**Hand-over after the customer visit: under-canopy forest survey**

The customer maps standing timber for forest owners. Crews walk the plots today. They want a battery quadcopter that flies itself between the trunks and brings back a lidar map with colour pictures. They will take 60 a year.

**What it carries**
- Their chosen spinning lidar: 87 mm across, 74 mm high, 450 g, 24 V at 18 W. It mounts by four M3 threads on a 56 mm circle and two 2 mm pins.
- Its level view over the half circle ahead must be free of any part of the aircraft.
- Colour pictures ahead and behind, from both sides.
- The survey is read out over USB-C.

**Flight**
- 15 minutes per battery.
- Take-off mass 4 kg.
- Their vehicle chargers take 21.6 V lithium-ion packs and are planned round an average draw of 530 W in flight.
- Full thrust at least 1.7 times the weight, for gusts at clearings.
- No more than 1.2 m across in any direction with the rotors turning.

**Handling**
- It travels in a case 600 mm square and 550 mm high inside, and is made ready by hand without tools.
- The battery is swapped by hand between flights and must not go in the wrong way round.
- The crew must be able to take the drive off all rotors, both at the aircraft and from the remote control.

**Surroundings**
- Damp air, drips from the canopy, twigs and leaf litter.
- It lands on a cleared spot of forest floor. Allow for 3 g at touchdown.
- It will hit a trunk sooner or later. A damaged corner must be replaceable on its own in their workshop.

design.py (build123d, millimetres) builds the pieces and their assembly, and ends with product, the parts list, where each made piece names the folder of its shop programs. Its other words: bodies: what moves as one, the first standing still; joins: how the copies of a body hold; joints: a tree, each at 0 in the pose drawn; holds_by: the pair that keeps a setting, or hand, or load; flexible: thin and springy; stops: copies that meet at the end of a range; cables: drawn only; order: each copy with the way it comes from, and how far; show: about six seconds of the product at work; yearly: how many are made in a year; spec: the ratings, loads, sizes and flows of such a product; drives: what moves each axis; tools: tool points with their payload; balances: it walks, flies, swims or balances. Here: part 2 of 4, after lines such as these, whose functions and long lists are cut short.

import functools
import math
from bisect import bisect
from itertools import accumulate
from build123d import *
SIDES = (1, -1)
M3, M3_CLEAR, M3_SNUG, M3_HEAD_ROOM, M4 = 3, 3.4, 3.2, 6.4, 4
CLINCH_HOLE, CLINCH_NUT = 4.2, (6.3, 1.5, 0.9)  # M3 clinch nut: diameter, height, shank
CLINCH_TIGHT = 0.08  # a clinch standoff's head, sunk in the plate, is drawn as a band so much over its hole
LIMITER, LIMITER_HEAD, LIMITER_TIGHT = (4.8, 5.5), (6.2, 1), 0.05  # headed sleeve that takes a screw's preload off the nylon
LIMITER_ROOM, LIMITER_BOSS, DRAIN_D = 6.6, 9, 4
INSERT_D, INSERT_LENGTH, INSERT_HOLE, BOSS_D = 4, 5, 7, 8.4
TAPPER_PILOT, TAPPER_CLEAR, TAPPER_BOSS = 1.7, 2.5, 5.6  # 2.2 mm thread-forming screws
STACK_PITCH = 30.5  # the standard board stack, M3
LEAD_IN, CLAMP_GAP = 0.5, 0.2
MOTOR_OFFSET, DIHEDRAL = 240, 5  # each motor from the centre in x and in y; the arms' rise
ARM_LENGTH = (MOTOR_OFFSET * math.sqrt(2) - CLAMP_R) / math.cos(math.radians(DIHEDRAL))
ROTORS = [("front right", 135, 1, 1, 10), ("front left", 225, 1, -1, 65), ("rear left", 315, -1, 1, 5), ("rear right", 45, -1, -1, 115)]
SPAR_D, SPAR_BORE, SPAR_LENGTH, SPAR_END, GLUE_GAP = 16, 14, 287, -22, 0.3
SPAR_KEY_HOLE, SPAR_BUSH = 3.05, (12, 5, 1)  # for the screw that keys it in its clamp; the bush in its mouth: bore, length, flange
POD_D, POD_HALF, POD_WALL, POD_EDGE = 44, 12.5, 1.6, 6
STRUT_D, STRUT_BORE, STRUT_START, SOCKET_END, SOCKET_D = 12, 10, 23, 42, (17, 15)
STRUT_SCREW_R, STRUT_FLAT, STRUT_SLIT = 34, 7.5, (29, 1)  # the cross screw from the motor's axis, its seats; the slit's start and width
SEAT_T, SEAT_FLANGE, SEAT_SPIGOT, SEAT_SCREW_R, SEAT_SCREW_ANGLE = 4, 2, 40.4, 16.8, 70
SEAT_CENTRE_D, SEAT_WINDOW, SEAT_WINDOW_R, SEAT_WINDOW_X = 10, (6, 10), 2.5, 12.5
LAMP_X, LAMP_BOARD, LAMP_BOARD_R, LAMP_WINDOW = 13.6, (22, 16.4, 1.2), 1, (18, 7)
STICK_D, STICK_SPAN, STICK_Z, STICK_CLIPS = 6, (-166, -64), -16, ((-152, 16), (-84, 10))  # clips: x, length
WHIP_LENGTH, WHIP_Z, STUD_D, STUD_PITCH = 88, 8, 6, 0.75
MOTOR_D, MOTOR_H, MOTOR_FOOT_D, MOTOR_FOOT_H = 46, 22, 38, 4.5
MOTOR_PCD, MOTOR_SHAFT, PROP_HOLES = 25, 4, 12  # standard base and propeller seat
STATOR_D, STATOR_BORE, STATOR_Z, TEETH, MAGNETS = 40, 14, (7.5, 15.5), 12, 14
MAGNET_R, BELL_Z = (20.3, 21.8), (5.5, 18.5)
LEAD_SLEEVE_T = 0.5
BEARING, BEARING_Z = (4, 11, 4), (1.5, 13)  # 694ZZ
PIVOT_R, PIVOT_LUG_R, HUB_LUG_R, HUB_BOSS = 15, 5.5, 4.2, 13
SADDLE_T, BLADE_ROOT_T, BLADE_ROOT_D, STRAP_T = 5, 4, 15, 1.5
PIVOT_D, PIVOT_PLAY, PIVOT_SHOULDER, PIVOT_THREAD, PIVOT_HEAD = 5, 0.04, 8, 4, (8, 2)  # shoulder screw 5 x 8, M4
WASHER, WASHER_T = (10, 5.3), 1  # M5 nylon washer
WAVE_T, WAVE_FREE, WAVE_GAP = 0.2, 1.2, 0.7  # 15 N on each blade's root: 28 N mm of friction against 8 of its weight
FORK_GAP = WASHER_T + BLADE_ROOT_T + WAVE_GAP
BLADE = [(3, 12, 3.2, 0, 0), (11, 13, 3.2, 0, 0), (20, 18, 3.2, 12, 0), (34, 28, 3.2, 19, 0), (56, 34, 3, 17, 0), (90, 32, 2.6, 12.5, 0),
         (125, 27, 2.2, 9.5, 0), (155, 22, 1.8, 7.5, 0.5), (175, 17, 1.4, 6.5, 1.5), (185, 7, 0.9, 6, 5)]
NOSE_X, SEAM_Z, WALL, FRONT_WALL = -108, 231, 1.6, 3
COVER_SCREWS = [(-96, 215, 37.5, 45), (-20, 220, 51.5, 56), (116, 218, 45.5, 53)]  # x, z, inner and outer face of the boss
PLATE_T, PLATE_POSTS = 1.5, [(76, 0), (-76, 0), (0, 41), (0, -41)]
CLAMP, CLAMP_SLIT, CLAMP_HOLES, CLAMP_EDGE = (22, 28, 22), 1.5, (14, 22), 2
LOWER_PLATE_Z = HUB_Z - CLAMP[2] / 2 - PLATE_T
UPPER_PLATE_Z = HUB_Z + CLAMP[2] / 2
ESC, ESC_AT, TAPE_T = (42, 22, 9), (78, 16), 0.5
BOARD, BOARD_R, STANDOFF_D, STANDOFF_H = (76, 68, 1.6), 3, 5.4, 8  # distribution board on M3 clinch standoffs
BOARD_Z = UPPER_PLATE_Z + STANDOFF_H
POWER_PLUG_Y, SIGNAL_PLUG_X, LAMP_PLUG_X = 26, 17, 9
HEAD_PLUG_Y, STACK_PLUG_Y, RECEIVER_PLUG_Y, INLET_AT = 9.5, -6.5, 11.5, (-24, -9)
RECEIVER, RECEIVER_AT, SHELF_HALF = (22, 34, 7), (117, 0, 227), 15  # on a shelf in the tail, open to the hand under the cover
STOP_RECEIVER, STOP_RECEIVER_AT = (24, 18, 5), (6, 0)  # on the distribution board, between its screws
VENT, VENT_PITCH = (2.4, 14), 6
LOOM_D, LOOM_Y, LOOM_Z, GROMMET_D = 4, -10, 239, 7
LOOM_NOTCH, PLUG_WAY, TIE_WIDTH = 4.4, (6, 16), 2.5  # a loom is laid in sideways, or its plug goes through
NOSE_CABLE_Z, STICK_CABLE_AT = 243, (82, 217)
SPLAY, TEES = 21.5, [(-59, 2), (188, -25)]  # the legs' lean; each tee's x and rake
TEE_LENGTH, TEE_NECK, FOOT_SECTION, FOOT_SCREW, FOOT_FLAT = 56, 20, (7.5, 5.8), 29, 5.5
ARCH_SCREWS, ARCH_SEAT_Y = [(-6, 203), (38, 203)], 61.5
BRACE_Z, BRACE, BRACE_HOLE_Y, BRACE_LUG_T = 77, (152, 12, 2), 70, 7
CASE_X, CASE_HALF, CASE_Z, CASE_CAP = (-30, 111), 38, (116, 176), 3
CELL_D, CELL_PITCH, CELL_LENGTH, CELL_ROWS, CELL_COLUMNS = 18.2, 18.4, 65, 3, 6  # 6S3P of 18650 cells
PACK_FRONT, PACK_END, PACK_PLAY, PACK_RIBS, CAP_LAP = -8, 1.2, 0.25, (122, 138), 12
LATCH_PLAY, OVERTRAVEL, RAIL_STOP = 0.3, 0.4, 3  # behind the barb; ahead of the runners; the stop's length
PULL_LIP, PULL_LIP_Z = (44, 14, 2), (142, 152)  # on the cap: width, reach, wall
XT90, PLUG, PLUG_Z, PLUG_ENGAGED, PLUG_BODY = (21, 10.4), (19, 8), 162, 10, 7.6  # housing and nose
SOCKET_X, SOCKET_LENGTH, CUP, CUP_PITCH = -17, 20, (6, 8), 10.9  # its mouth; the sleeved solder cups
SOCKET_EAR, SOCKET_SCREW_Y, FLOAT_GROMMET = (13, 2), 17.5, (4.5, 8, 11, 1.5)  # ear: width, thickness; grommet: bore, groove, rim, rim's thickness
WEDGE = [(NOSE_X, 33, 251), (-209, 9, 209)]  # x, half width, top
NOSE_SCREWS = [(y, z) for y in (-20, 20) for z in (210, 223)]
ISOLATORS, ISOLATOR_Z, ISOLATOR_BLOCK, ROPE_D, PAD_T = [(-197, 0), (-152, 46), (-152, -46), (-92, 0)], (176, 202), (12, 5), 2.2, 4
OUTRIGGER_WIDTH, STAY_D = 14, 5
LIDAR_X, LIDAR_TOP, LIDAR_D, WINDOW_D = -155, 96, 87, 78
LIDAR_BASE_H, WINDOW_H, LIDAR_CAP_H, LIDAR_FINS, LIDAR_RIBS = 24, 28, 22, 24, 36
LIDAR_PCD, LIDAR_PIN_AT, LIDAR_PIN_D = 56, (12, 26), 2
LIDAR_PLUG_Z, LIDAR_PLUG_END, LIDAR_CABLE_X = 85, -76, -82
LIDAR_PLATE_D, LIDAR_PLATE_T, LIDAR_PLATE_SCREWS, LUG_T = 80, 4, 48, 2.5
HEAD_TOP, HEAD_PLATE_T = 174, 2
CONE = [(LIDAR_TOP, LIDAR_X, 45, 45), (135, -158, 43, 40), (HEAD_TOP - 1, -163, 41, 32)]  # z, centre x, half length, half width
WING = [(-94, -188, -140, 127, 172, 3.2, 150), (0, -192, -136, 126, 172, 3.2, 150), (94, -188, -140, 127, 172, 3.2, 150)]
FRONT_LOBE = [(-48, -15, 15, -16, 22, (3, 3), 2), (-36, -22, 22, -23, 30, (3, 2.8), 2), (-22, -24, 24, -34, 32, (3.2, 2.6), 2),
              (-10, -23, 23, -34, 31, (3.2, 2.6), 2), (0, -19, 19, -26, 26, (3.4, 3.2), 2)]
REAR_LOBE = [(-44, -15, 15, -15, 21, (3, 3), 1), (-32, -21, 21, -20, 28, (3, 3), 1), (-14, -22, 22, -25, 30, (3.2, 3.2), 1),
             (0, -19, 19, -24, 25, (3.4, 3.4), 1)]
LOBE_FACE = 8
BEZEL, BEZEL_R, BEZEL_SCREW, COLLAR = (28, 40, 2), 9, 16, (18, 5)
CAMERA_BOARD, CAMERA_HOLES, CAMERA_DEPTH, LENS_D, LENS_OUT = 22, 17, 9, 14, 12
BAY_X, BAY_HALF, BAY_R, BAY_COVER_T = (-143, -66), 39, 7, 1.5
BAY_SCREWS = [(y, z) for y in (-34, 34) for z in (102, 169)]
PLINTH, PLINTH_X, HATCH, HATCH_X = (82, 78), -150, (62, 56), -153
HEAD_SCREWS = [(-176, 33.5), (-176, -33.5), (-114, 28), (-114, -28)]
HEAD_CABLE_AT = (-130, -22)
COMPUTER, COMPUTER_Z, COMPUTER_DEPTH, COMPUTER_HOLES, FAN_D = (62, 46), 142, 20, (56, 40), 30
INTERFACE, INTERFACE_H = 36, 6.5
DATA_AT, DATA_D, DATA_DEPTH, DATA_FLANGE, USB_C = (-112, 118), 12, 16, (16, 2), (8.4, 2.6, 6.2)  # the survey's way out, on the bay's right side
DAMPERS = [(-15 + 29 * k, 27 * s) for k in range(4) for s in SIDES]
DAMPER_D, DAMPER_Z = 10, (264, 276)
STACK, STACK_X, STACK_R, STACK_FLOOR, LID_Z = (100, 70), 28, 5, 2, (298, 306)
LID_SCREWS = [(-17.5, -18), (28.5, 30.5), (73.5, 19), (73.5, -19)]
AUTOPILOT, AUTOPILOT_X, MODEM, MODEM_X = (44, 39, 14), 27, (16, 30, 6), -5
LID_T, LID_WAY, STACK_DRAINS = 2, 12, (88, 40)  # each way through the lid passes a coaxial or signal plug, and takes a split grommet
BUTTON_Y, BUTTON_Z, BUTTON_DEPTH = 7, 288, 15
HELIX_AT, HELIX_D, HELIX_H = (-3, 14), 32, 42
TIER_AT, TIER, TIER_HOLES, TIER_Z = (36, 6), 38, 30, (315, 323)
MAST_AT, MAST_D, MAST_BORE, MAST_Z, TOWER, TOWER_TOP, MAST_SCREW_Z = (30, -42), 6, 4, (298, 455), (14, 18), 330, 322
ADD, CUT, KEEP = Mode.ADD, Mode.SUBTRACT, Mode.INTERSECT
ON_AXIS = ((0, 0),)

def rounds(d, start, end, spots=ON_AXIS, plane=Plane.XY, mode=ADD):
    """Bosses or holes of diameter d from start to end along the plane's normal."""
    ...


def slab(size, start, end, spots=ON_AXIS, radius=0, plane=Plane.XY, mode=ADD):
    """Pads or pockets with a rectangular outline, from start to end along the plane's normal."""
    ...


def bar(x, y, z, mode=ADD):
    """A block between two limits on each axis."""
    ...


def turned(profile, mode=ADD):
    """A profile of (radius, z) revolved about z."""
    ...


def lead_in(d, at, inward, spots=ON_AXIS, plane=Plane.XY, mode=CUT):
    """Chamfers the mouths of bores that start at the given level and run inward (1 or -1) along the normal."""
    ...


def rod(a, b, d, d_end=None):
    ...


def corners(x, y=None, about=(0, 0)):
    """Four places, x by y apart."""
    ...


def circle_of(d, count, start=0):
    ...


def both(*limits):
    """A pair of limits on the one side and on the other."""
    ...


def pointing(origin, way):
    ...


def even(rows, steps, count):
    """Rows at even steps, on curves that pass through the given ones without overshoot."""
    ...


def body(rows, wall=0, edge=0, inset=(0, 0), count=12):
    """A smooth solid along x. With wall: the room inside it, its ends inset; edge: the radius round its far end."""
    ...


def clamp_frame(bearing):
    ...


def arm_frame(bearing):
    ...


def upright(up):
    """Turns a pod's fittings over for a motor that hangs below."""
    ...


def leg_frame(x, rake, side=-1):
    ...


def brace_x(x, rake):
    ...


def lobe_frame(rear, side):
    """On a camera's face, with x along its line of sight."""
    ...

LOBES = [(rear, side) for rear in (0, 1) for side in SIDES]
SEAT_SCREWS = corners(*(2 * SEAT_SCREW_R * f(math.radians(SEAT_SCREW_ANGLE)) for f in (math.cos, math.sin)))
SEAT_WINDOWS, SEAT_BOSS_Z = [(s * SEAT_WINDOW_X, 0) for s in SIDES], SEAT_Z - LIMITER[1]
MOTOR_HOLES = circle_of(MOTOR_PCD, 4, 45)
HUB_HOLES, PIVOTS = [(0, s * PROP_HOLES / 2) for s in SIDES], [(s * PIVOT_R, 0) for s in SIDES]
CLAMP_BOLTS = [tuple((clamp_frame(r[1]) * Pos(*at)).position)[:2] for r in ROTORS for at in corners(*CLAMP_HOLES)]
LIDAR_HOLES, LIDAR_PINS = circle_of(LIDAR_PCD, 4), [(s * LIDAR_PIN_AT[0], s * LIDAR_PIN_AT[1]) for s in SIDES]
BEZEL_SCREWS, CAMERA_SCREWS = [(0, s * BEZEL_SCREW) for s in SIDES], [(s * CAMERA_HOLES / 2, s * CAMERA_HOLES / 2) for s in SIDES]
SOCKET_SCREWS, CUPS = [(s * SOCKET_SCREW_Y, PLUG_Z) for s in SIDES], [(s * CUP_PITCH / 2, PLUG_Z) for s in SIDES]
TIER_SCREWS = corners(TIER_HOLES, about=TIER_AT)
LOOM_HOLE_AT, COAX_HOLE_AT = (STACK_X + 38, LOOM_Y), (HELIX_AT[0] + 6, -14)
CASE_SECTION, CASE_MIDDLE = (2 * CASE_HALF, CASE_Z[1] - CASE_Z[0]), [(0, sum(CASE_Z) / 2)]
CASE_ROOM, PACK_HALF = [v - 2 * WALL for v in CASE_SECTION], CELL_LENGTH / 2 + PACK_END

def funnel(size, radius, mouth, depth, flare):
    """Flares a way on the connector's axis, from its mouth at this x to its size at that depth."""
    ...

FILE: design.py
def make_battery_cap():
    skirt, floor, face = (CASE_X[1] - CAP_LAP, CASE_X[1]), CASE_Z[0] + WALL, CASE_X[1] + CASE_CAP
    width, reach, wall = PULL_LIP
    with BuildPart() as lip:  # a hood for the fingertips, open below
        slab((2 * reach, width), *PULL_LIP_Z, [(face, 0)], 5)
        fillet(lip.faces().sort_by(Axis.Z)[-1].edges(), wall)
        slab((2 * (reach - wall), width - 2 * wall), PULL_LIP_Z[0], PULL_LIP_Z[1] - wall, [(face, 0)], 5 - wall, mode=CUT)
        split(bisect_by=Plane.YZ.offset(face), keep=Keep.TOP)
    with BuildPart() as cap:
        slab(CASE_SECTION, CASE_X[1], CASE_X[1] + CASE_CAP, CASE_MIDDLE, 3, Plane.YZ)
        fillet(cap.faces().sort_by(Axis.X)[-1].edges(), 2)
        # The skirt is bonded into the case at the sides and top; the cells lie against the end wall, as far from the heavy head as they can
        slab([v - GLUE_GAP for v in CASE_ROOM], *skirt, CASE_MIDDLE, 1.4, Plane.YZ)
        chamfer(cap.faces().sort_by(Axis.X)[0].edges(), LEAD_IN)
        bar(skirt, (-CASE_HALF, CASE_HALF), (floor, floor + 3), CUT)
        bar((skirt[0], CASE_X[1] + CASE_CAP - WALL), [s * (PACK_HALF + PACK_PLAY) for s in SIDES], (floor, CASE_Z[1] - 2 * WALL), CUT)
        add(lip.part)
    return cap.part


# ---------------------------------------------------------------- nose and sensor head

BAY_SECTION, BAY_MIDDLE = (2 * BAY_HALF, HEAD_TOP - LIDAR_TOP - 1), [(0, (HEAD_TOP + LIDAR_TOP + 1) / 2)]


def wedge_body(wall=0):
    (x0, w0, z0), (x1, w1, z1) = WEDGE
    floor, outlines = ISOLATOR_Z[1] + (PAD_T if wall else 0), []
    for t in ((FRONT_WALL / (x0 - x1), 0.74) if wall else (0, 1)):
        x, half, top = x0 + (x1 - x0) * t, w0 + (w1 - w0) * t - wall, z0 + (z1 - z0) * t - wall
        bevel = min(5, (top - floor) / 3)
        side = [(half, floor), (half, top - 2 * bevel), (half - bevel, top)]
        outlines.append(Wire.make_polygon([(x, y, z) for y, z in side] + [(x, -y, z) for y, z in side[::-1]]))
    return Solid.make_loft(outlines, ruled=True)


def make_nose_bracket():
    floor, (x, y) = ISOLATOR_Z[1], ISOLATORS[1]
    with BuildPart() as nose:
        add(wedge_body())
        with BuildSketch(Plane.XY.offset(floor)):
            with Locations((x, 0)):
                SlotCenterToCenter(2 * y, OUTRIGGER_WIDTH, rotation=90)
        extrude(amount=PAD_T + 2)
        # Two stays from the wedge's upper edge to each outrigger
        for s in SIDES:
            foot = (x + 2, s * (y - 7), floor + PAD_T - 1)
            add(rod(foot, (NOSE_X - 6, s * (WEDGE[0][1] - 6.5), WEDGE[0][2] - 8.5), STAY_D))
            add(rod((x - 2, *foot[1:]), (x - 2, s * 15, floor + 24), STAY_D))
        add(wedge_body(WALL), mode=CUT)
        with BuildSketch(Plane.XY.offset(floor)):
            Polygon((NOSE_X - 12, -24), (NOSE_X - 12, 24), (x + 9, 17), (x + 9, -17), align=None)
        extrude(amount=PAD_T, mode=CUT)
        rounds(BOSS_D, NOSE_X - INSERT_HOLE - 1, NOSE_X, NOSE_SCREWS, Plane.YZ)
        rounds(INSERT_D, NOSE_X - INSERT_HOLE, NOSE_X, NOSE_SCREWS, Plane.YZ, CUT)
        slab(PLUG_WAY, NOSE_X - 28, NOSE_X, [(0, NOSE_CABLE_Z - (PLUG_WAY[1] - PLUG_WAY[0]) / 2)], 2.9, Plane.YZ, CUT)
        rounds(M3_CLEAR, floor, floor + PAD_T, ISOLATORS[:3], mode=CUT)
        rounds(M3_HEAD_ROOM, floor + PAD_T, SEAM_Z, ISOLATORS[:3], mode=CUT)
    return nose.part


def cone_body(wall=0):
    return Solid.make_loft([Wire.make_ellipse(a - wall, b - wall - 0.01, Plane((x, 0, z + wall * (4 if k == 0 else -k / 2)))) for k, (z, x, a, b) in enumerate(CONE)])


def make_sensor_head():
    across, lobes = Rot(0, 0, -90), (FRONT_LOBE, REAR_LOBE)
    lidar, plate_top = Plane((LIDAR_X, 0, 0)), LIDAR_TOP + LIDAR_PLATE_T
    with BuildPart() as bay:
        slab(BAY_SECTION, *BAY_X, BAY_MIDDLE, BAY_R, Plane.YZ)
        slab(PLINTH, HEAD_TOP - 9, HEAD_TOP, [(PLINTH_X, 0)], 12)
    with BuildPart() as bay_room:
        slab([v - 2 * WALL for v in BAY_SECTION], BAY_X[0] + WALL, BAY_X[1], BAY_MIDDLE, BAY_R - WALL, Plane.YZ)
        slab(HATCH, HEAD_TOP - 12, HEAD_TOP, [(HATCH_X, 0)], 3)
    with BuildPart() as fittings:  # the lidar plate's seat and the screw bosses
        rounds(LIDAR_PLATE_D + 6, LIDAR_TOP + 1, plate_top + LUG_T, plane=lidar)
        rounds(LIMITER_BOSS, plate_top, plate_top + LIMITER[1], corners(LIDAR_PLATE_SCREWS), lidar)
        rounds(BOSS_D, HEAD_TOP - INSERT_HOLE - 1, HEAD_TOP, HEAD_SCREWS)
        rounds(TAPPER_BOSS + 1, BAY_X[1] - 8, BAY_X[1], BAY_SCREWS, Plane.YZ)
    with BuildPart() as holes:
        with BuildSketch(lidar.offset(plate_top)):  # leaves four lugs
            Circle(LIDAR_PLATE_D / 2 - 4)
            with Locations(*corners(LIDAR_PLATE_SCREWS + 3)):
                Circle(6.5, mode=CUT)
        extrude(amount=LUG_T + 5)
        rounds(LIDAR_PLATE_D + 0.4, LIDAR_TOP, plate_top, plane=lidar)
        lead_in(LIDAR_PLATE_D + 0.4, LIDAR_TOP, 1, plane=lidar, mode=ADD)
        rounds(LIMITER[0] - LIMITER_TIGHT, plate_top, plate_top + LIMITER[1], corners(LIDAR_PLATE_SCREWS), lidar)
        rounds(LIMITER_ROOM, plate_top + LIMITER[1], plate_top + 11, corners(LIDAR_PLATE_SCREWS), lidar)
        rounds(DATA_D + 0.4, -BAY_HALF - 1, 3 - BAY_HALF, [DATA_AT], Plane.XZ)
        for lobe in LOBES:
            face = Plane(lobe_frame(*lobe) * Plane.YZ.location)
            slab([v + 0.6 for v in BEZEL], -BEZEL[2], 1, radius=BEZEL_R + 0.3, plane=face)
            slab((CAMERA_BOARD + 2,) * 2, -LOBE_FACE - 2, 0, radius=1.5, plane=face)
            rounds(TAPPER_PILOT, -LOBE_FACE - 1, 0, BEZEL_SCREWS, face)
        # Inserts, room for the isolators' screw heads, the lidar cable's way and the air outlets
        rounds(INSERT_D, HEAD_TOP - INSERT_HOLE, HEAD_TOP, HEAD_SCREWS)
        rounds(7, HEAD_TOP - 8, HEAD_TOP, ISOLATORS)
        rounds(TAPPER_PILOT, BAY_X[1] - 8, BAY_X[1], BAY_SCREWS, Plane.YZ)
        slab((16, 12), LIDAR_TOP, LIDAR_TOP + 4, [(LIDAR_CABLE_X - 2, 0)], 5)
        slab(VENT[::-1], LIDAR_TOP, LIDAR_TOP + 4, [(LIDAR_CABLE_X - 2, s * VENT_PITCH * k) for k in (2, 3, 4) for s in SIDES], 1)
    with BuildPart() as head:
        add([cone_body(), across * body(WING, count=5), bay.part])
        add([lobe_frame(rear, side) * body(lobes[rear], edge=3, count=14) for rear, side in LOBES])
        add([cone_body(WALL), across * body(WING, WALL, inset=(2, 2), count=5), bay_room.part], mode=CUT)
        add([lobe_frame(rear, side) * body(lobes[rear], WALL + 0.2, inset=(WALL, LOBE_FACE), count=8) for rear, side in LOBES], mode=CUT)
        add(fittings.part)
        add(holes.part, mode=CUT)
    return head.part


def make_head_plate():
    with BuildPart() as plate:
        with BuildSketch() as outline:
            with Locations((PLINTH_X, 0)):
                Rectangle(PLINTH[0], PLINTH[1])
            for a, b in (ISOLATORS[::3], ISOLATORS[1:3]):
                with Locations(((a[0] + b[0]) / 2, 0)):
                    SlotCenterToCenter(math.dist(a, b), OUTRIGGER_WIDTH + 2, rotation=90 * (a[1] != b[1]))
            fillet([v for v in outline.vertices() if abs(abs(v.X - PLINTH_X) - PLINTH[0] / 2) + abs(abs(v.Y) - PLINTH[1] / 2) < 0.1], 10)
        extrude(amount=HEAD_PLATE_T)
        rounds(M3_CLEAR, 0, HEAD_PLATE_T, HEAD_SCREWS + ISOLATORS, mode=CUT)
        rounds(GROMMET_D, 0, HEAD_PLATE_T, [HEAD_CABLE_AT], mode=CUT)
        bar([HEAD_CABLE_AT[0] + s * LOOM_NOTCH / 2 for s in SIDES], (HEAD_CABLE_AT[1], -PLINTH[1]), (0, HEAD_PLATE_T), CUT)
    return plate.part


def make_lidar_plate():
    """Takes the lidar's four M3 holes and two 2 mm pins, and spreads its heat."""
    with BuildPart() as plate:
        rounds(LIDAR_PLATE_D, 0, LIDAR_PLATE_T)
        rounds(30, 0, LIDAR_PLATE_T, mode=CUT)
        rounds(M3_CLEAR, 0, LIDAR_PLATE_T, LIDAR_HOLES, mode=CUT)
        rounds(M3, 0, LIDAR_PLATE_T, corners(LIDAR_PLATE_SCREWS) + corners(STACK_PITCH), mode=CUT)
        rounds(LIDAR_PIN_D, 0, LIDAR_PLATE_T, LIDAR_PINS, mode=CUT)
    return plate.part


def make_camera_bezel():
    """The origin is on its outer face."""
    with BuildPart() as bezel:
        slab(BEZEL, -BEZEL[2], 0, radius=BEZEL_R)
        turned([(0, 0), (COLLAR[0] / 2 + 2, 0), (COLLAR[0] / 2, 2), (COLLAR[0] / 2, COLLAR[1]), (0, COLLAR[1])])
        rounds(TAPPER_BOSS, -CAMERA_DEPTH, -BEZEL[2], CAMERA_SCREWS)
        rounds(LENS_D + 0.4, -BEZEL[2], COLLAR[1], mode=CUT)
        lead_in(LENS_D + 0.4, -BEZEL[2], 1)
        rounds(TAPPER_PILOT, -CAMERA_DEPTH, -BEZEL[2], CAMERA_SCREWS, mode=CUT)
        rounds(TAPPER_CLEAR, -BEZEL[2], 0, BEZEL_SCREWS, mode=CUT)
    return bezel.part


def make_bay_cover():
    """Its x is the product's y, its y the product's z. The fan draws air through the slots."""
    with BuildPart() as cover:
        slab(BAY_SECTION, 0, BAY_COVER_T, BAY_MIDDLE, BAY_R)
        with BuildSketch():
            with Locations((0, COMPUTER_Z)), GridLocations(VENT_PITCH, 0, 6, 1):
                SlotOverall(FAN_D, 3.5, rotation=90)
        extrude(amount=BAY_COVER_T, mode=CUT)
        rounds(TAPPER_CLEAR, 0, BAY_COVER_T, BAY_SCREWS, mode=CUT)
        rounds(M3_CLEAR, 0, BAY_COVER_T, corners(*COMPUTER_HOLES, (0, COMPUTER_Z)), mode=CUT)
    return cover.part


# ---------------------------------------------------------------- avionics stack

STACK_MIDDLE, STACK_ROOM = [(STACK_X, 0)], [v - 2 * WALL for v in STACK]
MAST_SCREW_AT = (MAST_AT[1] - 6.5, MAST_SCREW_Z)


def make_avionics_box():
    floor, (x, y) = DAMPER_Z[1], MAST_AT
    with BuildPart() as box:
        slab(STACK, floor, LID_Z[0], STACK_MIDDLE, STACK_R)
        slab(TOWER, floor, TOWER_TOP, [(x, y - 2)], 2.5)
        slab(STACK_ROOM, floor + STACK_FLOOR, LID_Z[0], STACK_MIDDLE, STACK_R - WALL, mode=CUT)
        rounds(TAPPER_BOSS + 1, LID_Z[0] - 8, LID_Z[0], LID_SCREWS)
        rounds(TAPPER_PILOT, LID_Z[0] - 8, LID_Z[0], LID_SCREWS, mode=CUT)
        rounds(M3_CLEAR, floor, floor + STACK_FLOOR, DAMPERS, mode=CUT)
        rounds(DRAIN_D, floor, floor + STACK_FLOOR, corners(*STACK_DRAINS, STACK_MIDDLE[0]), mode=CUT)  # they vent the barometer too
        rounds(STUD_D + 0.4, STACK_X + STACK[0] / 2 - WALL, STACK_X + STACK[0] / 2, [(BUTTON_Y, BUTTON_Z)], Plane.YZ, CUT)
        # The mast's slit socket, and under it the way of the mast's cable
        rounds(MAST_D + CLAMP_GAP, MAST_Z[0], TOWER_TOP, [MAST_AT], mode=CUT)
        lead_in(MAST_D + CLAMP_GAP, TOWER_TOP, -1, [MAST_AT])
        bar((x - 0.8, x + 0.8), (y - TOWER[1], y), (MAST_Z[0] + 4, TOWER_TOP), CUT)
        rounds(M3_SNUG, x - TOWER[0], x + TOWER[0], [MAST_SCREW_AT], Plane.YZ, CUT)
        rounds(MAST_BORE, MAST_Z[0] - 4, MAST_Z[0], [MAST_AT], mode=CUT)
        bar((x - 2, x + 2), (y - 2, y + 10), (floor + 6, MAST_Z[0] - 3), CUT)
    return box.part


def make_avionics_lid():
    with BuildPart() as lid:
        slab(STACK, *LID_Z, STACK_MIDDLE, STACK_R)
        chamfer(lid.faces().sort_by(Axis.Z)[-1].edges(), 1)
        slab(STACK_ROOM, LID_Z[0], LID_Z[1] - LID_T, STACK_MIDDLE, STACK_R - WALL, mode=CUT)
        # Bosses, and tongues that locate the lid in the box
        rounds(TAPPER_BOSS + 1, LID_Z[0], LID_Z[1] - 1, LID_SCREWS)
        rounds(BOSS_D, LID_Z[0], LID_Z[1], TIER_SCREWS)
        slab((16, 1.5), LID_Z[0] - 2, LID_Z[1] - 1, corners(60, STACK_ROOM[1] - 1.9, STACK_MIDDLE[0]))
        rounds(TAPPER_CLEAR, *LID_Z, LID_SCREWS, mode=CUT)
        rounds(4.8, LID_Z[0] + 3.5, LID_Z[1], LID_SCREWS, mode=CUT)
        rounds(INSERT_D, *LID_Z, TIER_SCREWS, mode=CUT)
        rounds(STUD_D + 0.4, *LID_Z, [HELIX_AT], mode=CUT)
        rounds(LID_WAY, *LID_Z, [COAX_HOLE_AT, TIER_AT, LOOM_HOLE_AT], mode=CUT)
        slab((TOWER[0] + 0.6, 1), *LID_Z, [(MAST_AT[0], -STACK[1] / 2)], mode=CUT)
    return lid.part


def make_receiver_tray():
    with BuildPart() as tray:
        slab((TIER, TIER), *TIER_Z, [TIER_AT], 4)
        slab((TIER - 2 * WALL,) * 2, TIER_Z[0] + WALL, TIER_Z[1], [TIER_AT], 2.4, mode=CUT)
        rounds(7, *TIER_Z, TIER_SCREWS)
        rounds(M3_CLEAR, *TIER_Z, TIER_SCREWS, mode=CUT)
        slab(PLUG_WAY, *TIER_Z, [TIER_AT], 2.9, mode=CUT)
    return tray.part


# ---------------------------------------------------------------- bought: motor, blades, lidar

def make_motor_base():
    with BuildPart() as base:
        tube, top = STATOR_BORE / 2, BEARING_Z[1] + BEARING[2]
        turned([(0, 0), (MOTOR_FOOT_D / 2 - 2, 0), (MOTOR_FOOT_D / 2, 2), (MOTOR_FOOT_D / 2, MOTOR_FOOT_H), (tube + 1, MOTOR_FOOT_H),
                (tube + 1, STATOR_Z[0]), (tube, STATOR_Z[0]), (tube, top), (0, top)])
        rounds(BEARING[1] - 2, 0, top, mode=CUT)
        rounds(BEARING[1], 0, BEARING_Z[0] + BEARING[2], mode=CUT)
        rounds(BEARING[1], BEARING_Z[1], top, mode=CUT)
        rounds(M3, 0, MOTOR_FOOT_H, MOTOR_HOLES, mode=CUT)
        slab(SEAT_WINDOW, 0, MOTOR_FOOT_H, SEAT_WINDOWS, SEAT_WINDOW_R, mode=CUT)  # for the leads and the air, over the seat's windows
    return base.part


def make_motor_lead_sleeve():
    """It lines the leads' window in foot and seat, and clocks the motor on the seat."""
    with BuildPart() as sleeve:
        slab(SEAT_WINDOW, -SEAT_T - 1, MOTOR_FOOT_H, SEAT_WINDOWS[1:], SEAT_WINDOW_R)
        slab([v - 2 * LEAD_SLEEVE_T for v in SEAT_WINDOW], -SEAT_T - 1, MOTOR_FOOT_H, SEAT_WINDOWS[1:], SEAT_WINDOW_R - LEAD_SLEEVE_T, mode=CUT)
    return sleeve.part


def make_motor_stator():
    with BuildPart() as stator:
        with BuildSketch(Plane.XY.offset(STATOR_Z[0])):
            Circle(STATOR_D / 2)
            Circle(STATOR_D / 2 - 1.5, mode=CUT)
            with PolarLocations(STATOR_D / 2, TEETH, 180 / TEETH):
                Rectangle(4, 1.8, mode=CUT)
            with PolarLocations(14.5, TEETH):
                Rectangle(9, 2.6)
            Circle(10.5)
            Circle(STATOR_BORE / 2, mode=CUT)
        extrude(amount=STATOR_Z[1] - STATOR_Z[0])
    return stator.part


def make_motor_winding():
    """Twelve coils and the ring of wire that links them."""
    stack, middle = STATOR_Z[1] - STATOR_Z[0], [(0, sum(STATOR_Z) / 2)]
    with BuildPart() as coil:
        slab((5.6, stack + 3.6), 11, 18, middle, 1.7, Plane.YZ)
        slab((2.6, stack), 11, 18, middle, plane=Plane.YZ, mode=CUT)
    with BuildPart() as winding:
        turned([(9.5, STATOR_Z[0] - 1.5), (12, STATOR_Z[0] - 1.5), (12, STATOR_Z[0] - 0.3), (9.5, STATOR_Z[0] - 0.3)])
        with PolarLocations(0, TEETH):
            add(coil.part)
    return winding.part


def make_motor_bell():
    """Steel ring, spoked top and shaft."""
    top, outer = BEARING_Z[1] + BEARING[2], MOTOR_D / 2
    with BuildPart() as bell:
        turned([(MAGNET_R[1], BELL_Z[0]), (outer, BELL_Z[0]), (outer, BELL_Z[1]), (outer - 2, BELL_Z[1] + 1.8), (10, MOTOR_H - 0.6), (10, MOTOR_H),
                (MOTOR_SHAFT / 2 - 0.01, MOTOR_H), (MOTOR_SHAFT / 2 - 0.01, MOTOR_H + 4), (0, MOTOR_H + 4), (0, 0.2), (MOTOR_SHAFT / 2, 0.2),
                (MOTOR_SHAFT / 2, BEARING_Z[0] - 0.65), (1.6, BEARING_Z[0] - 0.65), (1.6, BEARING_Z[0]), (MOTOR_SHAFT / 2, BEARING_Z[0]),
                (MOTOR_SHAFT / 2, top), (2.7, top), (2.7, top + 0.5), (9, top + 0.5), (11, BELL_Z[1] + 1), (MAGNET_R[1], BELL_Z[1] - 0.5)])
        rounds(8.5, BELL_Z[1] - 1, MOTOR_H, circle_of(31, 8, 22.5), mode=CUT)
        rounds(M3, top, MOTOR_H, HUB_HOLES, mode=CUT)
    return bell.part


def make_motor_magnets():
    """Fourteen magnets on their spacer ring."""
    with BuildPart() as ring:
        turned([(r, z) for r, z in zip((*MAGNET_R, *MAGNET_R[::-1]), (STATOR_Z[0] - 0.5,) * 2 + (STATOR_Z[1] + 1.5,) * 2)])
        with Locations((0, 0, STATOR_Z[1] + 0.5)), PolarLocations(MAGNET_R[0], MAGNETS):
            Box(5, 2, STATOR_Z[1] - STATOR_Z[0] + 2, align=(Align.CENTER, Align.CENTER, Align.MAX), mode=CUT)
    return ring.part


def make_bearing(bore, outside, width):
    with BuildPart() as bearing:
        a, b, step = bore / 2, outside / 2, (outside - bore) / 8
        turned([(a, 0), (a + step, 0), (a + step, 0.3), (b - step, 0.3), (b - step, 0), (b, 0), (b, width), (b - step, width),
                (b - step, width - 0.3), (a + step, width - 0.3), (a + step, width), (a, width)])
    return bearing.part


def make_circlip():  # DIN 6799 3.2
    with BuildPart() as clip:
        rounds(7, 0, 0.6)
        rounds(3.2, 0, 0.6, mode=CUT)
        bar((0, 4), (-1.35, 1.35), (0, 0.6), CUT)
    return clip.part


@functools.cache
def make_blade_anticlockwise():
    """The origin is on the pivot; the leading edge looks to +y."""
    with BuildPart() as blade:
        outlines = []
        for x, chord, thick, twist, rake in even(BLADE, [b[0] - a[0] for a, b in zip(BLADE, BLADE[1:])], 24):
            camber = 0.04 * chord * min(twist / 6, 1)
            points = [Vector(x, chord / 2 * c - rake, thick / 2 * s * (1 + 0.45 * c) / 1.1 + camber * (0.6 - c * c)).rotate(Axis.X, twist)
                      for c, s in circle_of(2, 12)]
            outlines.append(Wire([Edge.make_spline(side, parameters=list(range(7))) for side in (points[:7], points[6:] + points[:1])]))
        add(Solid.make_loft(outlines))
        rounds(BLADE_ROOT_D, -BLADE_ROOT_T / 2, BLADE_ROOT_T / 2)
        rounds(PIVOT_D, -BLADE_ROOT_T, BLADE_ROOT_T, mode=CUT)
    return blade.part


def make_blade_clockwise():
    return mirror(make_blade_anticlockwise(), Plane.XZ)


WINDOW_Z = (-LIDAR_BASE_H - WINDOW_H, -LIDAR_BASE_H)
TURRET_D, TURRET_Z, SPINDLE_D, TURRET_BEARING, TURRET_BEARING_Z = 70, (-57, -19), 10, (10, 19, 5), (-57, -24)


def make_lidar_base():
    """The origin is on its mounting face, which looks up."""
    with BuildPart() as base:
        rounds(LIDAR_D, WINDOW_Z[1], 0)
        chamfer(base.edges().filter_by(GeomType.CIRCLE), 1)
        with Locations((0, 0, -LIDAR_BASE_H / 2 - 2)), PolarLocations(LIDAR_D / 2, LIDAR_RIBS - 3, 2 * 360 / LIDAR_RIBS, 360 - 3 * 360 / LIDAR_RIBS):
            Box(7, 2.5, LIDAR_BASE_H, mode=CUT)
        rounds(16, WINDOW_D / 2, LIDAR_D / 2 + 2, [(0, LIDAR_PLUG_Z - LIDAR_TOP)], Plane.YZ)
        rounds(10, LIDAR_D / 2 - 4, LIDAR_D / 2 + 2, [(0, LIDAR_PLUG_Z - LIDAR_TOP)], Plane.YZ, CUT)
        rounds(TURRET_D + 4, WINDOW_Z[1], -7, mode=CUT)
        rounds(SPINDLE_D + 2, TURRET_Z[1], -7)
        rounds(SPINDLE_D, TURRET_Z[0] - 1, TURRET_Z[1])
        rounds(M3, -6, 0, LIDAR_HOLES, mode=CUT)
        rounds(LIDAR_PIN_D + 0.05, -4, 0, LIDAR_PINS, mode=CUT)
    return base.part


def make_lidar_window():
    return tube(WINDOW_D, TURRET_D + 4, *WINDOW_Z)


def make_lidar_cap():
    bottom = WINDOW_Z[0] - LIDAR_CAP_H
    with BuildPart() as cap:
        rounds(LIDAR_D, bottom, WINDOW_Z[0])
        chamfer(cap.edges().filter_by(GeomType.CIRCLE), 1)
        with Locations((0, 0, bottom)), PolarLocations(LIDAR_D / 2 - 7, LIDAR_FINS):
            Box(22, 5, 26, mode=CUT)
        rounds(LIDAR_D - 30, bottom, bottom + 10, mode=CUT)
        rounds(TURRET_D + 4, TURRET_Z[0] - 2, WINDOW_Z[0], mode=CUT)
    return cap.part


def make_lidar_turret():
    """Two lenses, for sending and receiving, in a frame that carries the drive's magnet ring."""
    eyes = [(s * 20, sum(WINDOW_Z) / 2) for s in SIDES]
    with BuildPart() as turret:
        rounds(TURRET_D, TURRET_Z[1] - 3, TURRET_Z[1])
        rounds(TURRET_D, TURRET_Z[0], TURRET_Z[0] + 2)
        rounds(TURRET_BEARING[1] + 3, *TURRET_Z)
        turned([(21, TURRET_Z[1]), (24, TURRET_Z[1]), (24, -10), (21, -10)])
        rounds(20, -16, 12, eyes, Plane.YZ)
        bar((12, 14), (-30, 30), TURRET_Z)
        rounds(17, -16, -14, eyes, Plane.YZ, CUT)
        rounds(SPINDLE_D + 6, *TURRET_Z, mode=CUT)
        for z in TURRET_BEARING_Z:
            rounds(TURRET_BEARING[1], z, z + TURRET_BEARING[2], mode=CUT)
    return turret.part


def make_lidar_stator():
    with BuildPart() as stator:
        add(tube(22, SPINDLE_D + 2, -17, -11))
        with Locations((0, 0, -14)), PolarLocations(15, 9):
            Box(10, 6, 6)
    return stator.part


def make_lidar_plug():
    """Right-angle plug, along the product's x from the lidar's axis."""
    face, end = LIDAR_D / 2 + 2, LIDAR_PLUG_END - LIDAR_X
    with BuildPart() as plug:
        rounds(10, face - 6, face, plane=Plane.YZ)
        rounds(17, face, face + 14, plane=Plane.YZ)
        rounds(14, face, end, plane=Plane.YZ)
        rounds(9, 0, 9, [(LIDAR_CABLE_X - LIDAR_X, 0)])
    return plug.part

# ---------------------------------------------------------------- bought: electrics

def make_battery_pack():
    """Cells between two busbar plates, under the protection board; its plug hangs on two soft leads."""
    rise, half = CELL_PITCH * math.sqrt(3) / 2, CELL_LENGTH / 2
    x, z = (PACK_FRONT, CASE_X[1] + CASE_CAP - WALL - PACK_PLAY), (CASE_Z[0] + WALL, CASE_Z[1] - WALL - PACK_PLAY)
    cells = [(x[1] - CELL_PITCH * (k + 0.5 + row % 2 / 2), z[0] + CELL_PITCH / 2 + rise * row) for row in range(CELL_ROWS) for k in range(CELL_COLUMNS)]
    top, shoulder = z[0] + CELL_PITCH + rise * (CELL_ROWS - 1), SOCKET_X + OVERTRAVEL
    with BuildPart() as pack:
        slab(PLUG, SOCKET_X - PLUG_ENGAGED, shoulder, [(0, PLUG_Z)], 2, Plane.YZ)
        chamfer(pack.faces().sort_by(Axis.X)[0].edges(), 0.8)
        slab(XT90, shoulder, shoulder + PLUG_BODY, [(0, PLUG_Z)], 2, Plane.YZ)
        rounds(4, shoulder + PLUG_BODY, x[0] + 7, CUPS, Plane.YZ)
        bar((x[0] + 7, x[0] + 9), (-12, 12), (PLUG_Z - 3, top))
        rounds(CELL_D, -half, half, cells, Plane.XZ)
        for y in both(half, PACK_HALF):
            bar(x, y, (z[0], top + 1.6))
        bar(x, (-half, half), (top, top + 1.6))
        bar((x[0] + 10, x[1] - 30), (-20, 20), (top, z[1]))
    return pack.part


def make_battery_socket():
    back, shroud = SOCKET_X - SOCKET_LENGTH, [v + 0.3 for v in PLUG]
    with BuildPart() as socket:
        slab(XT90, back, SOCKET_X, [(0, PLUG_Z)], 2, Plane.YZ)
        slab((2 * SOCKET_SCREW_Y + SOCKET_EAR[0], SOCKET_EAR[0]), back, back + SOCKET_EAR[1], [(0, PLUG_Z)], 6, Plane.YZ)
        rounds(CUP[0], back - CUP[1], back, CUPS, Plane.YZ)
        slab(shroud, SOCKET_X - PLUG_ENGAGED - 2 * OVERTRAVEL, SOCKET_X, [(0, PLUG_Z)], 2, Plane.YZ, CUT)
        funnel(shroud, 2, SOCKET_X, -1, 0.4)
        rounds(FLOAT_GROMMET[1], back, back + SOCKET_EAR[1], SOCKET_SCREWS, Plane.YZ, CUT)
    return socket.part


def make_data_socket():
    """USB-C, in a threaded barrel; the origin is on the panel's outer face."""
    with BuildPart() as socket:
        rounds(DATA_D, -DATA_DEPTH, 0)
        rounds(DATA_FLANGE[0], 0, DATA_FLANGE[1])
        slab(USB_C, DATA_FLANGE[1] - USB_C[2], DATA_FLANGE[1], radius=1.25, mode=CUT)
    return socket.part


def make_data_cap():
    with BuildPart() as cap:
        rounds(DATA_FLANGE[0], 0, 2)
        fillet(cap.edges().sort_by(Axis.Z)[-1], 1)
        slab([v + 0.1 for v in USB_C], -4, 0, radius=1.3)
    return cap.part


def make_speed_controller():
    """Phase leads at its -x end, supply and signal pads on top."""
    with BuildPart() as controller:
        slab(ESC, 0, ESC[2] - 3, radius=1.5)
        slab((20, 1.4), 0, ESC[2], [(-2, 3.6 * k - 9) for k in range(6)])
    return controller.part


def make_plug(width, height, length):
    """A board socket with its keyed plug, standing on z = 0, with the wires leaving toward +x."""
    with BuildPart() as plug:
        bar((-length, -length / 3), (-width / 2, width / 2), (0, height))
        bar((-length / 3, 0), (0.5 - width / 2, width / 2 - 0.5), (0.3, height - 0.3))
    return plug.part


def make_module(size, radius=2):
    with BuildPart() as module:
        slab(size, 0, size[2], radius=radius)
    return module.part


def make_autopilot():
    with BuildPart() as autopilot:
        slab(AUTOPILOT, 0, AUTOPILOT[2], radius=3)
        chamfer(autopilot.faces().sort_by(Axis.Z)[-1].edges(), 1.5)
        slab((4, 10), AUTOPILOT[2] - 4, AUTOPILOT[2], [(x, s * 8) for x in (-15, -8, 8, 15) for s in SIDES], mode=CUT)
    return autopilot.part


def make_satellite_receiver():
    with BuildPart() as receiver:
        slab((TIER, TIER), 0, 1.6, radius=3)
        slab((GH_HEIGHT, 10.8), -GH_HEIGHT, 0)
        slab((17, 22), 1.6, 4.2, radius=0.5)
        slab((7, 12), 1.6, 9, [(15, 0)])
        slab((12, 6), 1.6, 11, [(0, s * 15) for s in SIDES])
        rounds(6, -TIER / 2 - 2, -11, [(-7, 4)], Plane.YZ)
        rounds(M3_SNUG, 0, 1.6, corners(TIER_HOLES), mode=CUT)
    return receiver.part


def make_computer():
    """Carrier, module, heat sink and fan; the origin is on its spacers' ends, and the fan looks to +z."""
    with BuildPart() as computer:
        slab(COMPUTER, -COMPUTER_DEPTH - 1.6, -COMPUTER_DEPTH, radius=2)
        slab((50, 34), -COMPUTER_DEPTH, -13)
        slab((50, 1), -13, -7, [(0, 3 * k - 16.5) for k in range(12)])
        slab((34, 34), -7, -0.5, radius=3)
        rounds(FAN_D + 1, -6, 0, mode=CUT)
        rounds(12, -6, -1)
        with Locations((0, 0, -3.5)), PolarLocations(10, 7):
            Box(9.5, 4.5, 0.8, rotation=(35, 0, 0))
        slab((52, 12), -COMPUTER_DEPTH - 9, -COMPUTER_DEPTH - 1.6, [(0, 4)])
        rounds(5, -COMPUTER_DEPTH, 0, corners(*COMPUTER_HOLES))
        rounds(M3, -7, 0, corners(*COMPUTER_HOLES), mode=CUT)
    return computer.part


def make_lidar_interface():
    with BuildPart() as interface:
        slab((INTERFACE + 1,) * 2, INTERFACE_H - 1.6, INTERFACE_H, radius=3)
        rounds(5, 0, INTERFACE_H, corners(STACK_PITCH))
        slab((12, 16), INTERFACE_H, INTERFACE_H + 9, [(12, 0)])
        slab((14, 16), INTERFACE_H, INTERFACE_H + 12, [(-9, 0)])
        rounds(M3_SNUG, 0, INTERFACE_H, corners(STACK_PITCH), mode=CUT)
    return interface.part


def make_camera():
    """Board camera with an M12 x 0.5 lens; the origin is on the bezel's outer face."""
    r = LENS_D / 2
    with BuildPart() as camera:
        slab((CAMERA_BOARD,) * 2, -CAMERA_DEPTH - 1.6, -CAMERA_DEPTH, radius=2)
        turned([(0, -CAMERA_DEPTH), (r + 1, -CAMERA_DEPTH), (r + 1, -3), (6, -3), (6, 2), (r, 2), (r, LENS_OUT), (r - 1.2, LENS_OUT),
                (r - 2, LENS_OUT - 1.2), (2.5, LENS_OUT - 0.5), (0, LENS_OUT - 0.3)])
        rounds(TAPPER_CLEAR, -CAMERA_DEPTH - 1.6, -CAMERA_DEPTH, CAMERA_SCREWS, mode=CUT)
    return camera.part


def make_helix_antenna():
    with BuildPart() as antenna:
        rounds(HELIX_D, 0, HELIX_H)
        fillet(antenna.edges().sort_by(Axis.Z)[-1], 2)
        rounds(STUD_D, -7, 0)
    return antenna.part


def make_whip_antenna():
    """Folded flat along the arm; its stud points to -z."""
    with BuildPart() as whip:
        rounds(11, 0, WHIP_Z + 5)
        fillet(whip.edges().sort_by(Axis.Z)[-1], 2)
        rounds(STUD_D, -6, 0)
        add(rod((0, 0, WHIP_Z), (-WHIP_LENGTH, 0, WHIP_Z), 9.6, 5))
    return whip.part


def make_capsule(d, length, edge, bore=0, depth=0):
    with BuildPart() as capsule:
        rounds(d, 0, length)
        fillet(capsule.edges().filter_by(GeomType.CIRCLE), edge)
        if bore:
            rounds(bore, 0, depth, mode=CUT)
    return capsule.part


def make_push_button():
    """The origin is on the panel's outer face."""
    with BuildPart() as button:
        bar((-3, 3), (-0.3, 0.3), (-BUTTON_DEPTH, 4 - BUTTON_DEPTH))
        rounds(9.5, 4 - BUTTON_DEPTH, -WALL)
        rounds(STUD_D, -WALL, 4)
        rounds(4, 4, 7)
    return button.part


# ---------------------------------------------------------------- bought: hardware

def tube(d, bore, start, end):
    with BuildPart() as part:
        rounds(d, start, end)
        rounds(bore, start, end, mode=CUT)
    return part.part


def make_isolator():
    """Two blocks held apart by eight loops of steel rope."""
    (side, thick), height = ISOLATOR_BLOCK, ISOLATOR_Z[1] - ISOLATOR_Z[0]
    with BuildPart() as loop:
        with BuildLine(Plane.XZ) as path:
            Line((side / 2 - 1, thick / 2), (side / 2 + 2, thick / 2))
            TangentArc((side / 2 + 2, thick / 2), (side / 2 + 2, height - thick / 2), tangent=(1, 0))
            Line((side / 2 + 2, height - thick / 2), (side / 2 - 1, height - thick / 2))
        with BuildSketch(path.line ^ 0) as rope:
            Circle(ROPE_D / 2)
        sweep(rope.sketch, path.line)
    with BuildPart() as isolator:
        for z in (0, height - thick):
            slab((side, side), z, z + thick, radius=1)
        add([Rot(0, 0, 90 * k) * Pos(0, 3 * s, 0) * loop.part for k in range(4) for s in SIDES])
        rounds(M3, 0, height, mode=CUT)
    return isolator.part


def make_damper():
    r, height = DAMPER_D / 2, DAMPER_Z[1] - DAMPER_Z[0]
    with BuildPart() as damper:
        turned([(0, -4.5), (M3 / 2, -4.5), (M3 / 2, 0), (r, 0), (r, 1.5), (r + 1, 4), (r + 1, height - 4), (r, height - 1.5), (r, height), (0, height)])
        rounds(M3, height - 5, height, mode=CUT)
    return damper.part


def make_grommet(wall):
    with BuildPart() as grommet:
        r, bore = GROMMET_D / 2, LOOM_D / 2 + 0.3
        turned([(bore, -1.2), (r + 1.2, -1.2), (r + 1.2, 0), (r, 0), (r, wall), (r + 1.2, wall), (r + 1.2, wall + 1.2), (bore, wall + 1.2)])
    return grommet.part


def make_lid_grommet(cable, slant=0):
    """Its membrane hugs the cable, which may pass at a slant; the origin is on the lid's underside."""
    r, top = LID_WAY / 2, LID_T + 1.2
    with BuildPart() as grommet:
        turned([(0, top - 1), (r - 1.5, top - 1), (r - 1.5, -1.2), (r + 1.2, -1.2), (r + 1.2, 0), (r, 0), (r, LID_T), (r + 1.2, LID_T), (r + 0.6, top), (0, top)])
        rounds(cable, -2, 2, plane=Plane(Pos(0, 0, top - 0.5) * Rot(0, slant, 0)), mode=CUT)
    return grommet.part


def make_float_grommet():
    (bore, groove, rim), thick, ear = (d / 2 for d in FLOAT_GROMMET[:3]), FLOAT_GROMMET[3], SOCKET_EAR[1]
    with BuildPart() as grommet:
        turned([(bore, 0), (rim, 0), (rim, thick), (groove, thick), (groove, thick + ear), (rim, thick + ear), (rim, 2 * thick + ear), (bore, 2 * thick + ear)])
    return grommet.part


def make_headed_sleeve(bore, d, length, head_d, head_t):
    """The origin is under its head, as a screw's."""
    with BuildPart() as sleeve:
        turned([(bore / 2, -length), (d / 2 - 0.2, -length), (d / 2, 0.4 - length), (d / 2, 0), (head_d / 2, 0), (head_d / 2, head_t), (bore / 2, head_t)])
    return sleeve.part


def make_clinch_nut():
    with BuildPart() as nut:
        rounds(CLINCH_NUT[0], 0, CLINCH_NUT[1])
        rounds(CLINCH_HOLE, -CLINCH_NUT[2], 0)
        rounds(M3, -CLINCH_NUT[2], CLINCH_NUT[1], mode=CUT)
    return nut.part


def make_standoff():
    with BuildPart() as standoff:
        rounds(STANDOFF_D, 0, STANDOFF_H)
        rounds(STANDOFF_D + CLINCH_TIGHT, 0, PLATE_T / 2)
        rounds(M3, 0, STANDOFF_H, mode=CUT)
    return standoff.part


def make_pivot_screw():
    r, tip, (head, high) = (PIVOT_D - PIVOT_PLAY) / 2, -PIVOT_SHOULDER - PIVOT_THREAD, PIVOT_HEAD
    with BuildPart() as screw:
        turned([(0, tip), (M4 / 2 - 0.4, tip), (M4 / 2, tip + 0.4), (M4 / 2, -PIVOT_SHOULDER), (r, -PIVOT_SHOULDER), (r, 0), (head / 2, 0),
                (head / 2, high - 0.4), (head / 2 - 0.4, high), (0, high)])
        with BuildSketch(Plane.XY.offset(high)):
            RegularPolygon(1.25, 6, major_radius=False)
        extrude(amount=-0.8 * high, mode=CUT)
    return screw.part


def make_spar():
    """The arm is bonded on it in a jig that holds this hole and the motor seat's face, which sets the rotor's axis."""
    with BuildPart() as spar:
        add(tube(SPAR_D, SPAR_BORE, 0, SPAR_LENGTH))
        rounds(SPAR_KEY_HOLE, -SPAR_D, 0, [(0, ARM_LENGTH + SPAR_END)], Plane.YZ, CUT)
    return spar.part


def make_side_strut():
    with BuildPart() as strut:
        add(tube(STRUT_D, STRUT_BORE, STRUT_START - MOTOR_OFFSET, MOTOR_OFFSET - STRUT_START))
        rounds(M3_SNUG, -STRUT_D, STRUT_D, [(0, s * (MOTOR_OFFSET - STRUT_SCREW_R)) for s in SIDES], Plane.XZ, CUT)
    return strut.part


def make_wave_washer():
    """Drawn at its free height: the crown lies on the blade, and the strap presses the tips down."""
    half, rise = WASHER[0] / 2 + 0.5, (WAVE_FREE - WAVE_T) * (1 + 1 / WASHER[0]) ** 2
    with BuildPart() as washer:
        with BuildSketch(Plane.YZ):
            with BuildLine():
                for z in (0, WAVE_T):
                    ThreePointArc((-half, z + rise), (0, z), (half, z + rise))
                for s in SIDES:
                    Line((s * half, rise), (s * half, rise + WAVE_T))
            make_face()
        extrude(amount=half, both=True)
        rounds(WASHER[0], -1, 2 * WAVE_FREE, mode=KEEP)
        rounds(WASHER[1], -1, 2 * WAVE_FREE, mode=CUT)
    return washer.part


def make_cable_tie():
    """Drawn tight round a loom just inside a wall, it keeps a pull off the plug."""
    with BuildPart() as tie:
        rounds(LOOM_D + 2, 0, TIE_WIDTH)
        slab((4.5, 4.5), 0, TIE_WIDTH, [(LOOM_D / 2 + 2.5, 0)], 0.8)
        rounds(LOOM_D, 0, TIE_WIDTH, mode=CUT)
    return tie.part


@functools.cache
def make_screw(kind, d, length):
    """Cap (ISO 4762), button (ISO 7380) or thread-forming pan head."""
    r, head, high = d / 2, *{"cap": (2.75, 3), "button": (2.85, 1.65), "tapping": (2.1, 1.83)}[kind]
    tip = [(0.2, -length), (r, 1.76 - length)] if kind == "tapping" else [(r - 0.35, -length), (r, 0.36 - length)]
    crown = {"cap": [(head, 2.7), (2.5, high)], "button": [(head, 0.25), (2.6, 0.66), (2, 1.2), (1.15, high)], "tapping": [(head, 1.06), (1.4, high)]}[kind]
    with BuildPart() as screw:
        turned([(0, -length), *tip, (r, 0), (head, 0), *crown, (0, high)])
        with BuildSketch(Plane.XY.offset(high)):
            RegularPolygon({"cap": 1.25, "button": 0.98, "tapping": 0.8}[kind], 6, major_radius=False)
        extrude(amount=-0.6 * high, mode=CUT)
    return screw.part


def make_nut(d, flats, height, collar=0):
    with BuildPart() as nut:
        with BuildSketch():
            RegularPolygon(flats / 2, 6, major_radius=False)
        extrude(amount=height)
        if collar:
            turned([(0, height), (2.6, height), (2.2, height + collar), (0, height + collar)])
        rounds(d, 0, height + collar, mode=CUT)
    return nut.part


# ---------------------------------------------------------------- where the copies stand

def spread(spots, level=0, frames=(Location(),), turn=Location()):
    return [frame * Pos(x, y, level) * turn for frame in frames for x, y in spots]


OVER, HOME = Rot(180, 0, 0), [Location()]
TO_REAR, TO_FRONT = Plane.YZ.location, Plane.YZ.location * OVER
ARMS = [arm_frame(r[1]) for r in ROTORS]
PODS = [arm * upright(r[2]) for arm, r in zip(ARMS, ROTORS)]
MOTORS = [pod * Pos(0, 0, POD_HALF) for pod in PODS]
BELLS = [motor * Rot(0, 0, r[4]) for motor, r in zip(MOTORS, ROTORS)]
HUBS = [bell * Pos(0, 0, MOTOR_H) for bell in BELLS]
BLADES = [hub * Rot(0, 0, turn) * Pos(PIVOT_R, 0, SADDLE_T + WASHER_T + BLADE_ROOT_T / 2) * upright(r[2]) for hub, r in zip(HUBS, ROTORS) for turn in (0, 180)]
STRUT_Z, HUB_TOP = ARMS[0].position.Z, SADDLE_T + FORK_GAP + STRAP_T
FEET = [leg_frame(x, rake, side) * Rot(-90 * side, 0, 0) * Pos(0, -side * FOOT_SCREW, 0) for side in (-1, 1) for x, rake in TEES]
BRACE_FACES = [Pos(brace_x(*tee) + s * BRACE_LUG_T / 2, 0, BRACE_Z) * way for tee, s, way in zip(TEES, (-1, 1), (TO_FRONT, TO_REAR))]
BRACE_SCREWS = [(s * BRACE_HOLE_Y, 0) for s in SIDES]
FACES = [lobe_frame(*lobe) * TO_REAR for lobe in LOBES]
LIDAR, BAY = Pos(LIDAR_X, 0, LIDAR_TOP), Pos(BAY_X[1], 0, 0) * TO_REAR
ESC_Z, BOARD_TOP = LOWER_PLATE_Z + PLATE_T + TAPE_T, BOARD_Z + BOARD[2]
QUADRANTS = [(round(math.copysign(1, a.position.X)), round(math.copysign(1, a.position.Y))) for a in ARMS]
XT30, XT60, GH_HEIGHT, GH_LENGTH, PLUG_OUT = (10.2, 5.2, 22), (15.6, 8.2, 28), 4.3, 8, (10, 2.5)
INLET_END, GH_END = INLET_AT[0] + 2 - XT60[2], [v / 2 + PLUG_OUT[1] for v in BOARD[:2]]
STRUT_SCREWS = [(a * (MOTOR_OFFSET - STRUT_SCREW_R), b * MOTOR_OFFSET) for b in SIDES for a in SIDES]
FLOAT_LENGTH, DATA_PORT = 2 * FLOAT_GROMMET[3] + SOCKET_EAR[1], Plane((DATA_AT[0], BAY_HALF, DATA_AT[1]), (1, 0, 0), (0, 1, 0)).location
STACK_Z = DAMPER_Z[1] + STACK_FLOOR
BUTTON = Pos(STACK_X + STACK[0] / 2, BUTTON_Y, BUTTON_Z) * TO_REAR
LOOM_SLANT, LOOM_ENTRY = 20, Vector(*LOOM_HOLE_AT, LID_Z[1] + 0.7)
LOOM_RUN = Vector(0, 0, 1).rotate(Axis.Y, LOOM_SLANT)
LOOM_DROP = [LOOM_ENTRY + LOOM_RUN * 10, LOOM_ENTRY - LOOM_RUN * 22]  # the stack loom's run through the lid
MAST_SCREW = Pos(MAST_AT[0] + TOWER[0] / 2, *MAST_SCREW_AT) * TO_REAR
AT = {
    "Hull": HOME, "Cover": HOME, "Nose bracket": HOME, "Sensor head": HOME,
    "Left leg arch": HOME, "Right leg arch": HOME, "Battery case": HOME, "Battery cap": HOME, "Battery pack": HOME, "Battery socket": HOME,
    "Avionics box": HOME, "Avionics lid": HOME, "Receiver tray": HOME,
    "Lower plate": [Pos(0, 0, LOWER_PLATE_Z)], "Upper plate": [Pos(0, 0, UPPER_PLATE_Z)],
    "Arm clamp": [clamp_frame(r[1]) for r in ROTORS],
    "Clamp bolt": spread(CLAMP_BOLTS, UPPER_PLATE_Z + PLATE_T), "Clamp nut": spread(CLAMP_BOLTS, LOWER_PLATE_Z, turn=OVER),
    "Plate screw": spread(PLATE_POSTS, LOWER_PLATE_Z + PLATE_T), "Plate insert": spread(PLATE_POSTS, LOWER_PLATE_Z),
    "Cover screw": [pointing((x, s * outer, z), (0, s, 0)) for x, z, _, outer in COVER_SCREWS for s in SIDES],
    "Cover insert": [pointing((x, s * inner, z), (0, s, 0)) for x, z, inner, _ in COVER_SCREWS for s in SIDES],
    "Standoff": spread(corners(STACK_PITCH), UPPER_PLATE_Z), "Distribution board": [Pos(0, 0, BOARD_Z)], "Board screw": spread(corners(STACK_PITCH), BOARD_TOP),
    "Inlet plug": [Pos(INLET_END, INLET_AT[1], BOARD_TOP) * Rot(0, 0, 180)],
    "Power plug": [Pos(a * (BOARD[0] / 2 + PLUG_OUT[0]), b * POWER_PLUG_Y, BOARD_TOP) * Rot(0, 0, 90 - 90 * a) for a, b in QUADRANTS],
    "Signal plug": [Pos(a * SIGNAL_PLUG_X, b * GH_END[1], BOARD_TOP) * Rot(0, 0, 90 * b) for a, b in QUADRANTS],
    "Lamp plug": [Pos(a * LAMP_PLUG_X, b * GH_END[1], BOARD_TOP) * Rot(0, 0, 90 * b) for a, b in QUADRANTS],
    "Receiver plug": [Pos(GH_END[0], RECEIVER_PLUG_Y, BOARD_TOP)], "Stack plug": [Pos(GH_END[0], STACK_PLUG_Y, BOARD_TOP)],
    "Loom plug": [Pos(-GH_END[0], HEAD_PLUG_Y, BOARD_TOP) * Rot(0, 0, 180)],
    "Thermal tape": [Pos(a * ESC_AT[0], b * ESC_AT[1], ESC_Z - TAPE_T) for a, b in QUADRANTS],
    "Speed controller": [Pos(a * ESC_AT[0], b * ESC_AT[1], ESC_Z) * Rot(0, 0, 90 - 90 * a) for a, b in QUADRANTS],
    "Control receiver": [Pos(*RECEIVER_AT)], "Stop receiver": [Pos(*STOP_RECEIVER_AT, BOARD_TOP)],
    "Front right arm": ARMS[:1], "Front left arm": ARMS[1:2], "Rear left arm": ARMS[2:3], "Rear right arm": ARMS[3:],
    "Spar": [arm * Pos(SPAR_END, 0, 0) * TO_FRONT for arm in ARMS],
    "Spar screw": [clamp_frame(r[1]) * Plane.XZ.offset(CLAMP[1] / 2).location for r in ROTORS],
    "Spar bush": [arm * Pos(SPAR_END - SPAR_LENGTH, 0, 0) * TO_FRONT for arm in ARMS],
    "Side strut": [Pos(0, s * MOTOR_OFFSET, STRUT_Z) * TO_REAR for s in SIDES],
    "Strut screw": spread(STRUT_SCREWS, STRUT_Z + STRUT_FLAT), "Strut nut": spread(STRUT_SCREWS, STRUT_Z - STRUT_FLAT, turn=OVER),
    "Seat sleeve": spread(SEAT_SCREWS, SEAT_BOSS_Z, PODS, OVER), "Seat screw": spread(SEAT_SCREWS, SEAT_BOSS_Z - LIMITER_HEAD[1], PODS, OVER),
    "Motor seat": MOTORS, "Motor screw": spread(MOTOR_HOLES, -SEAT_T, MOTORS, OVER),
    "Motor base": MOTORS, "Motor lead sleeve": MOTORS, "Motor stator": MOTORS, "Motor winding": MOTORS, "Motor bell": BELLS, "Motor magnets": BELLS,
    "Motor bearing": [motor * Pos(0, 0, z) for motor in MOTORS for z in BEARING_Z], "Motor clip": spread(ON_AXIS, BEARING_Z[0] - 0.6, BELLS),
    "Hub saddle": HUBS, "Hub strap": spread(ON_AXIS, SADDLE_T + FORK_GAP, HUBS),
    "Hub screw": spread(HUB_HOLES, HUB_TOP, HUBS), "Pivot screw": spread(PIVOTS, HUB_TOP, HUBS),
    "Blade washer": spread(PIVOTS, SADDLE_T, HUBS), "Wave washer": spread(PIVOTS, SADDLE_T + WASHER_T + BLADE_ROOT_T, HUBS),
    "Anticlockwise blade": [b for k, b in enumerate(BLADES) if ROTORS[k // 2][3] > 0],
    "Clockwise blade": [b for k, b in enumerate(BLADES) if ROTORS[k // 2][3] < 0],
    "Green lamp board": [pod * Pos(LAMP_X, 0, 0) * TO_REAR for pod in PODS[:2]], "Green lens": ARMS[:2],
    "White lamp board": [pod * Pos(LAMP_X, 0, 0) * TO_REAR for pod in PODS[2:]], "White lens": ARMS[2:],
    "Whip antenna": spread(ON_AXIS, POD_HALF, ARMS[2:]),
    "Antenna nut": spread(ON_AXIS, POD_HALF - POD_WALL, ARMS[2:], OVER) + spread([HELIX_AT], LID_Z[1] - 2, turn=OVER),
    "Stick antenna": [ARMS[2] * Pos(STICK_SPAN[0], 0, STICK_Z) * TO_REAR],
    "Arch screw": [pointing((x, s * ARCH_SEAT_Y, z), (0, s, 0)) for s in SIDES for x, z in ARCH_SCREWS],
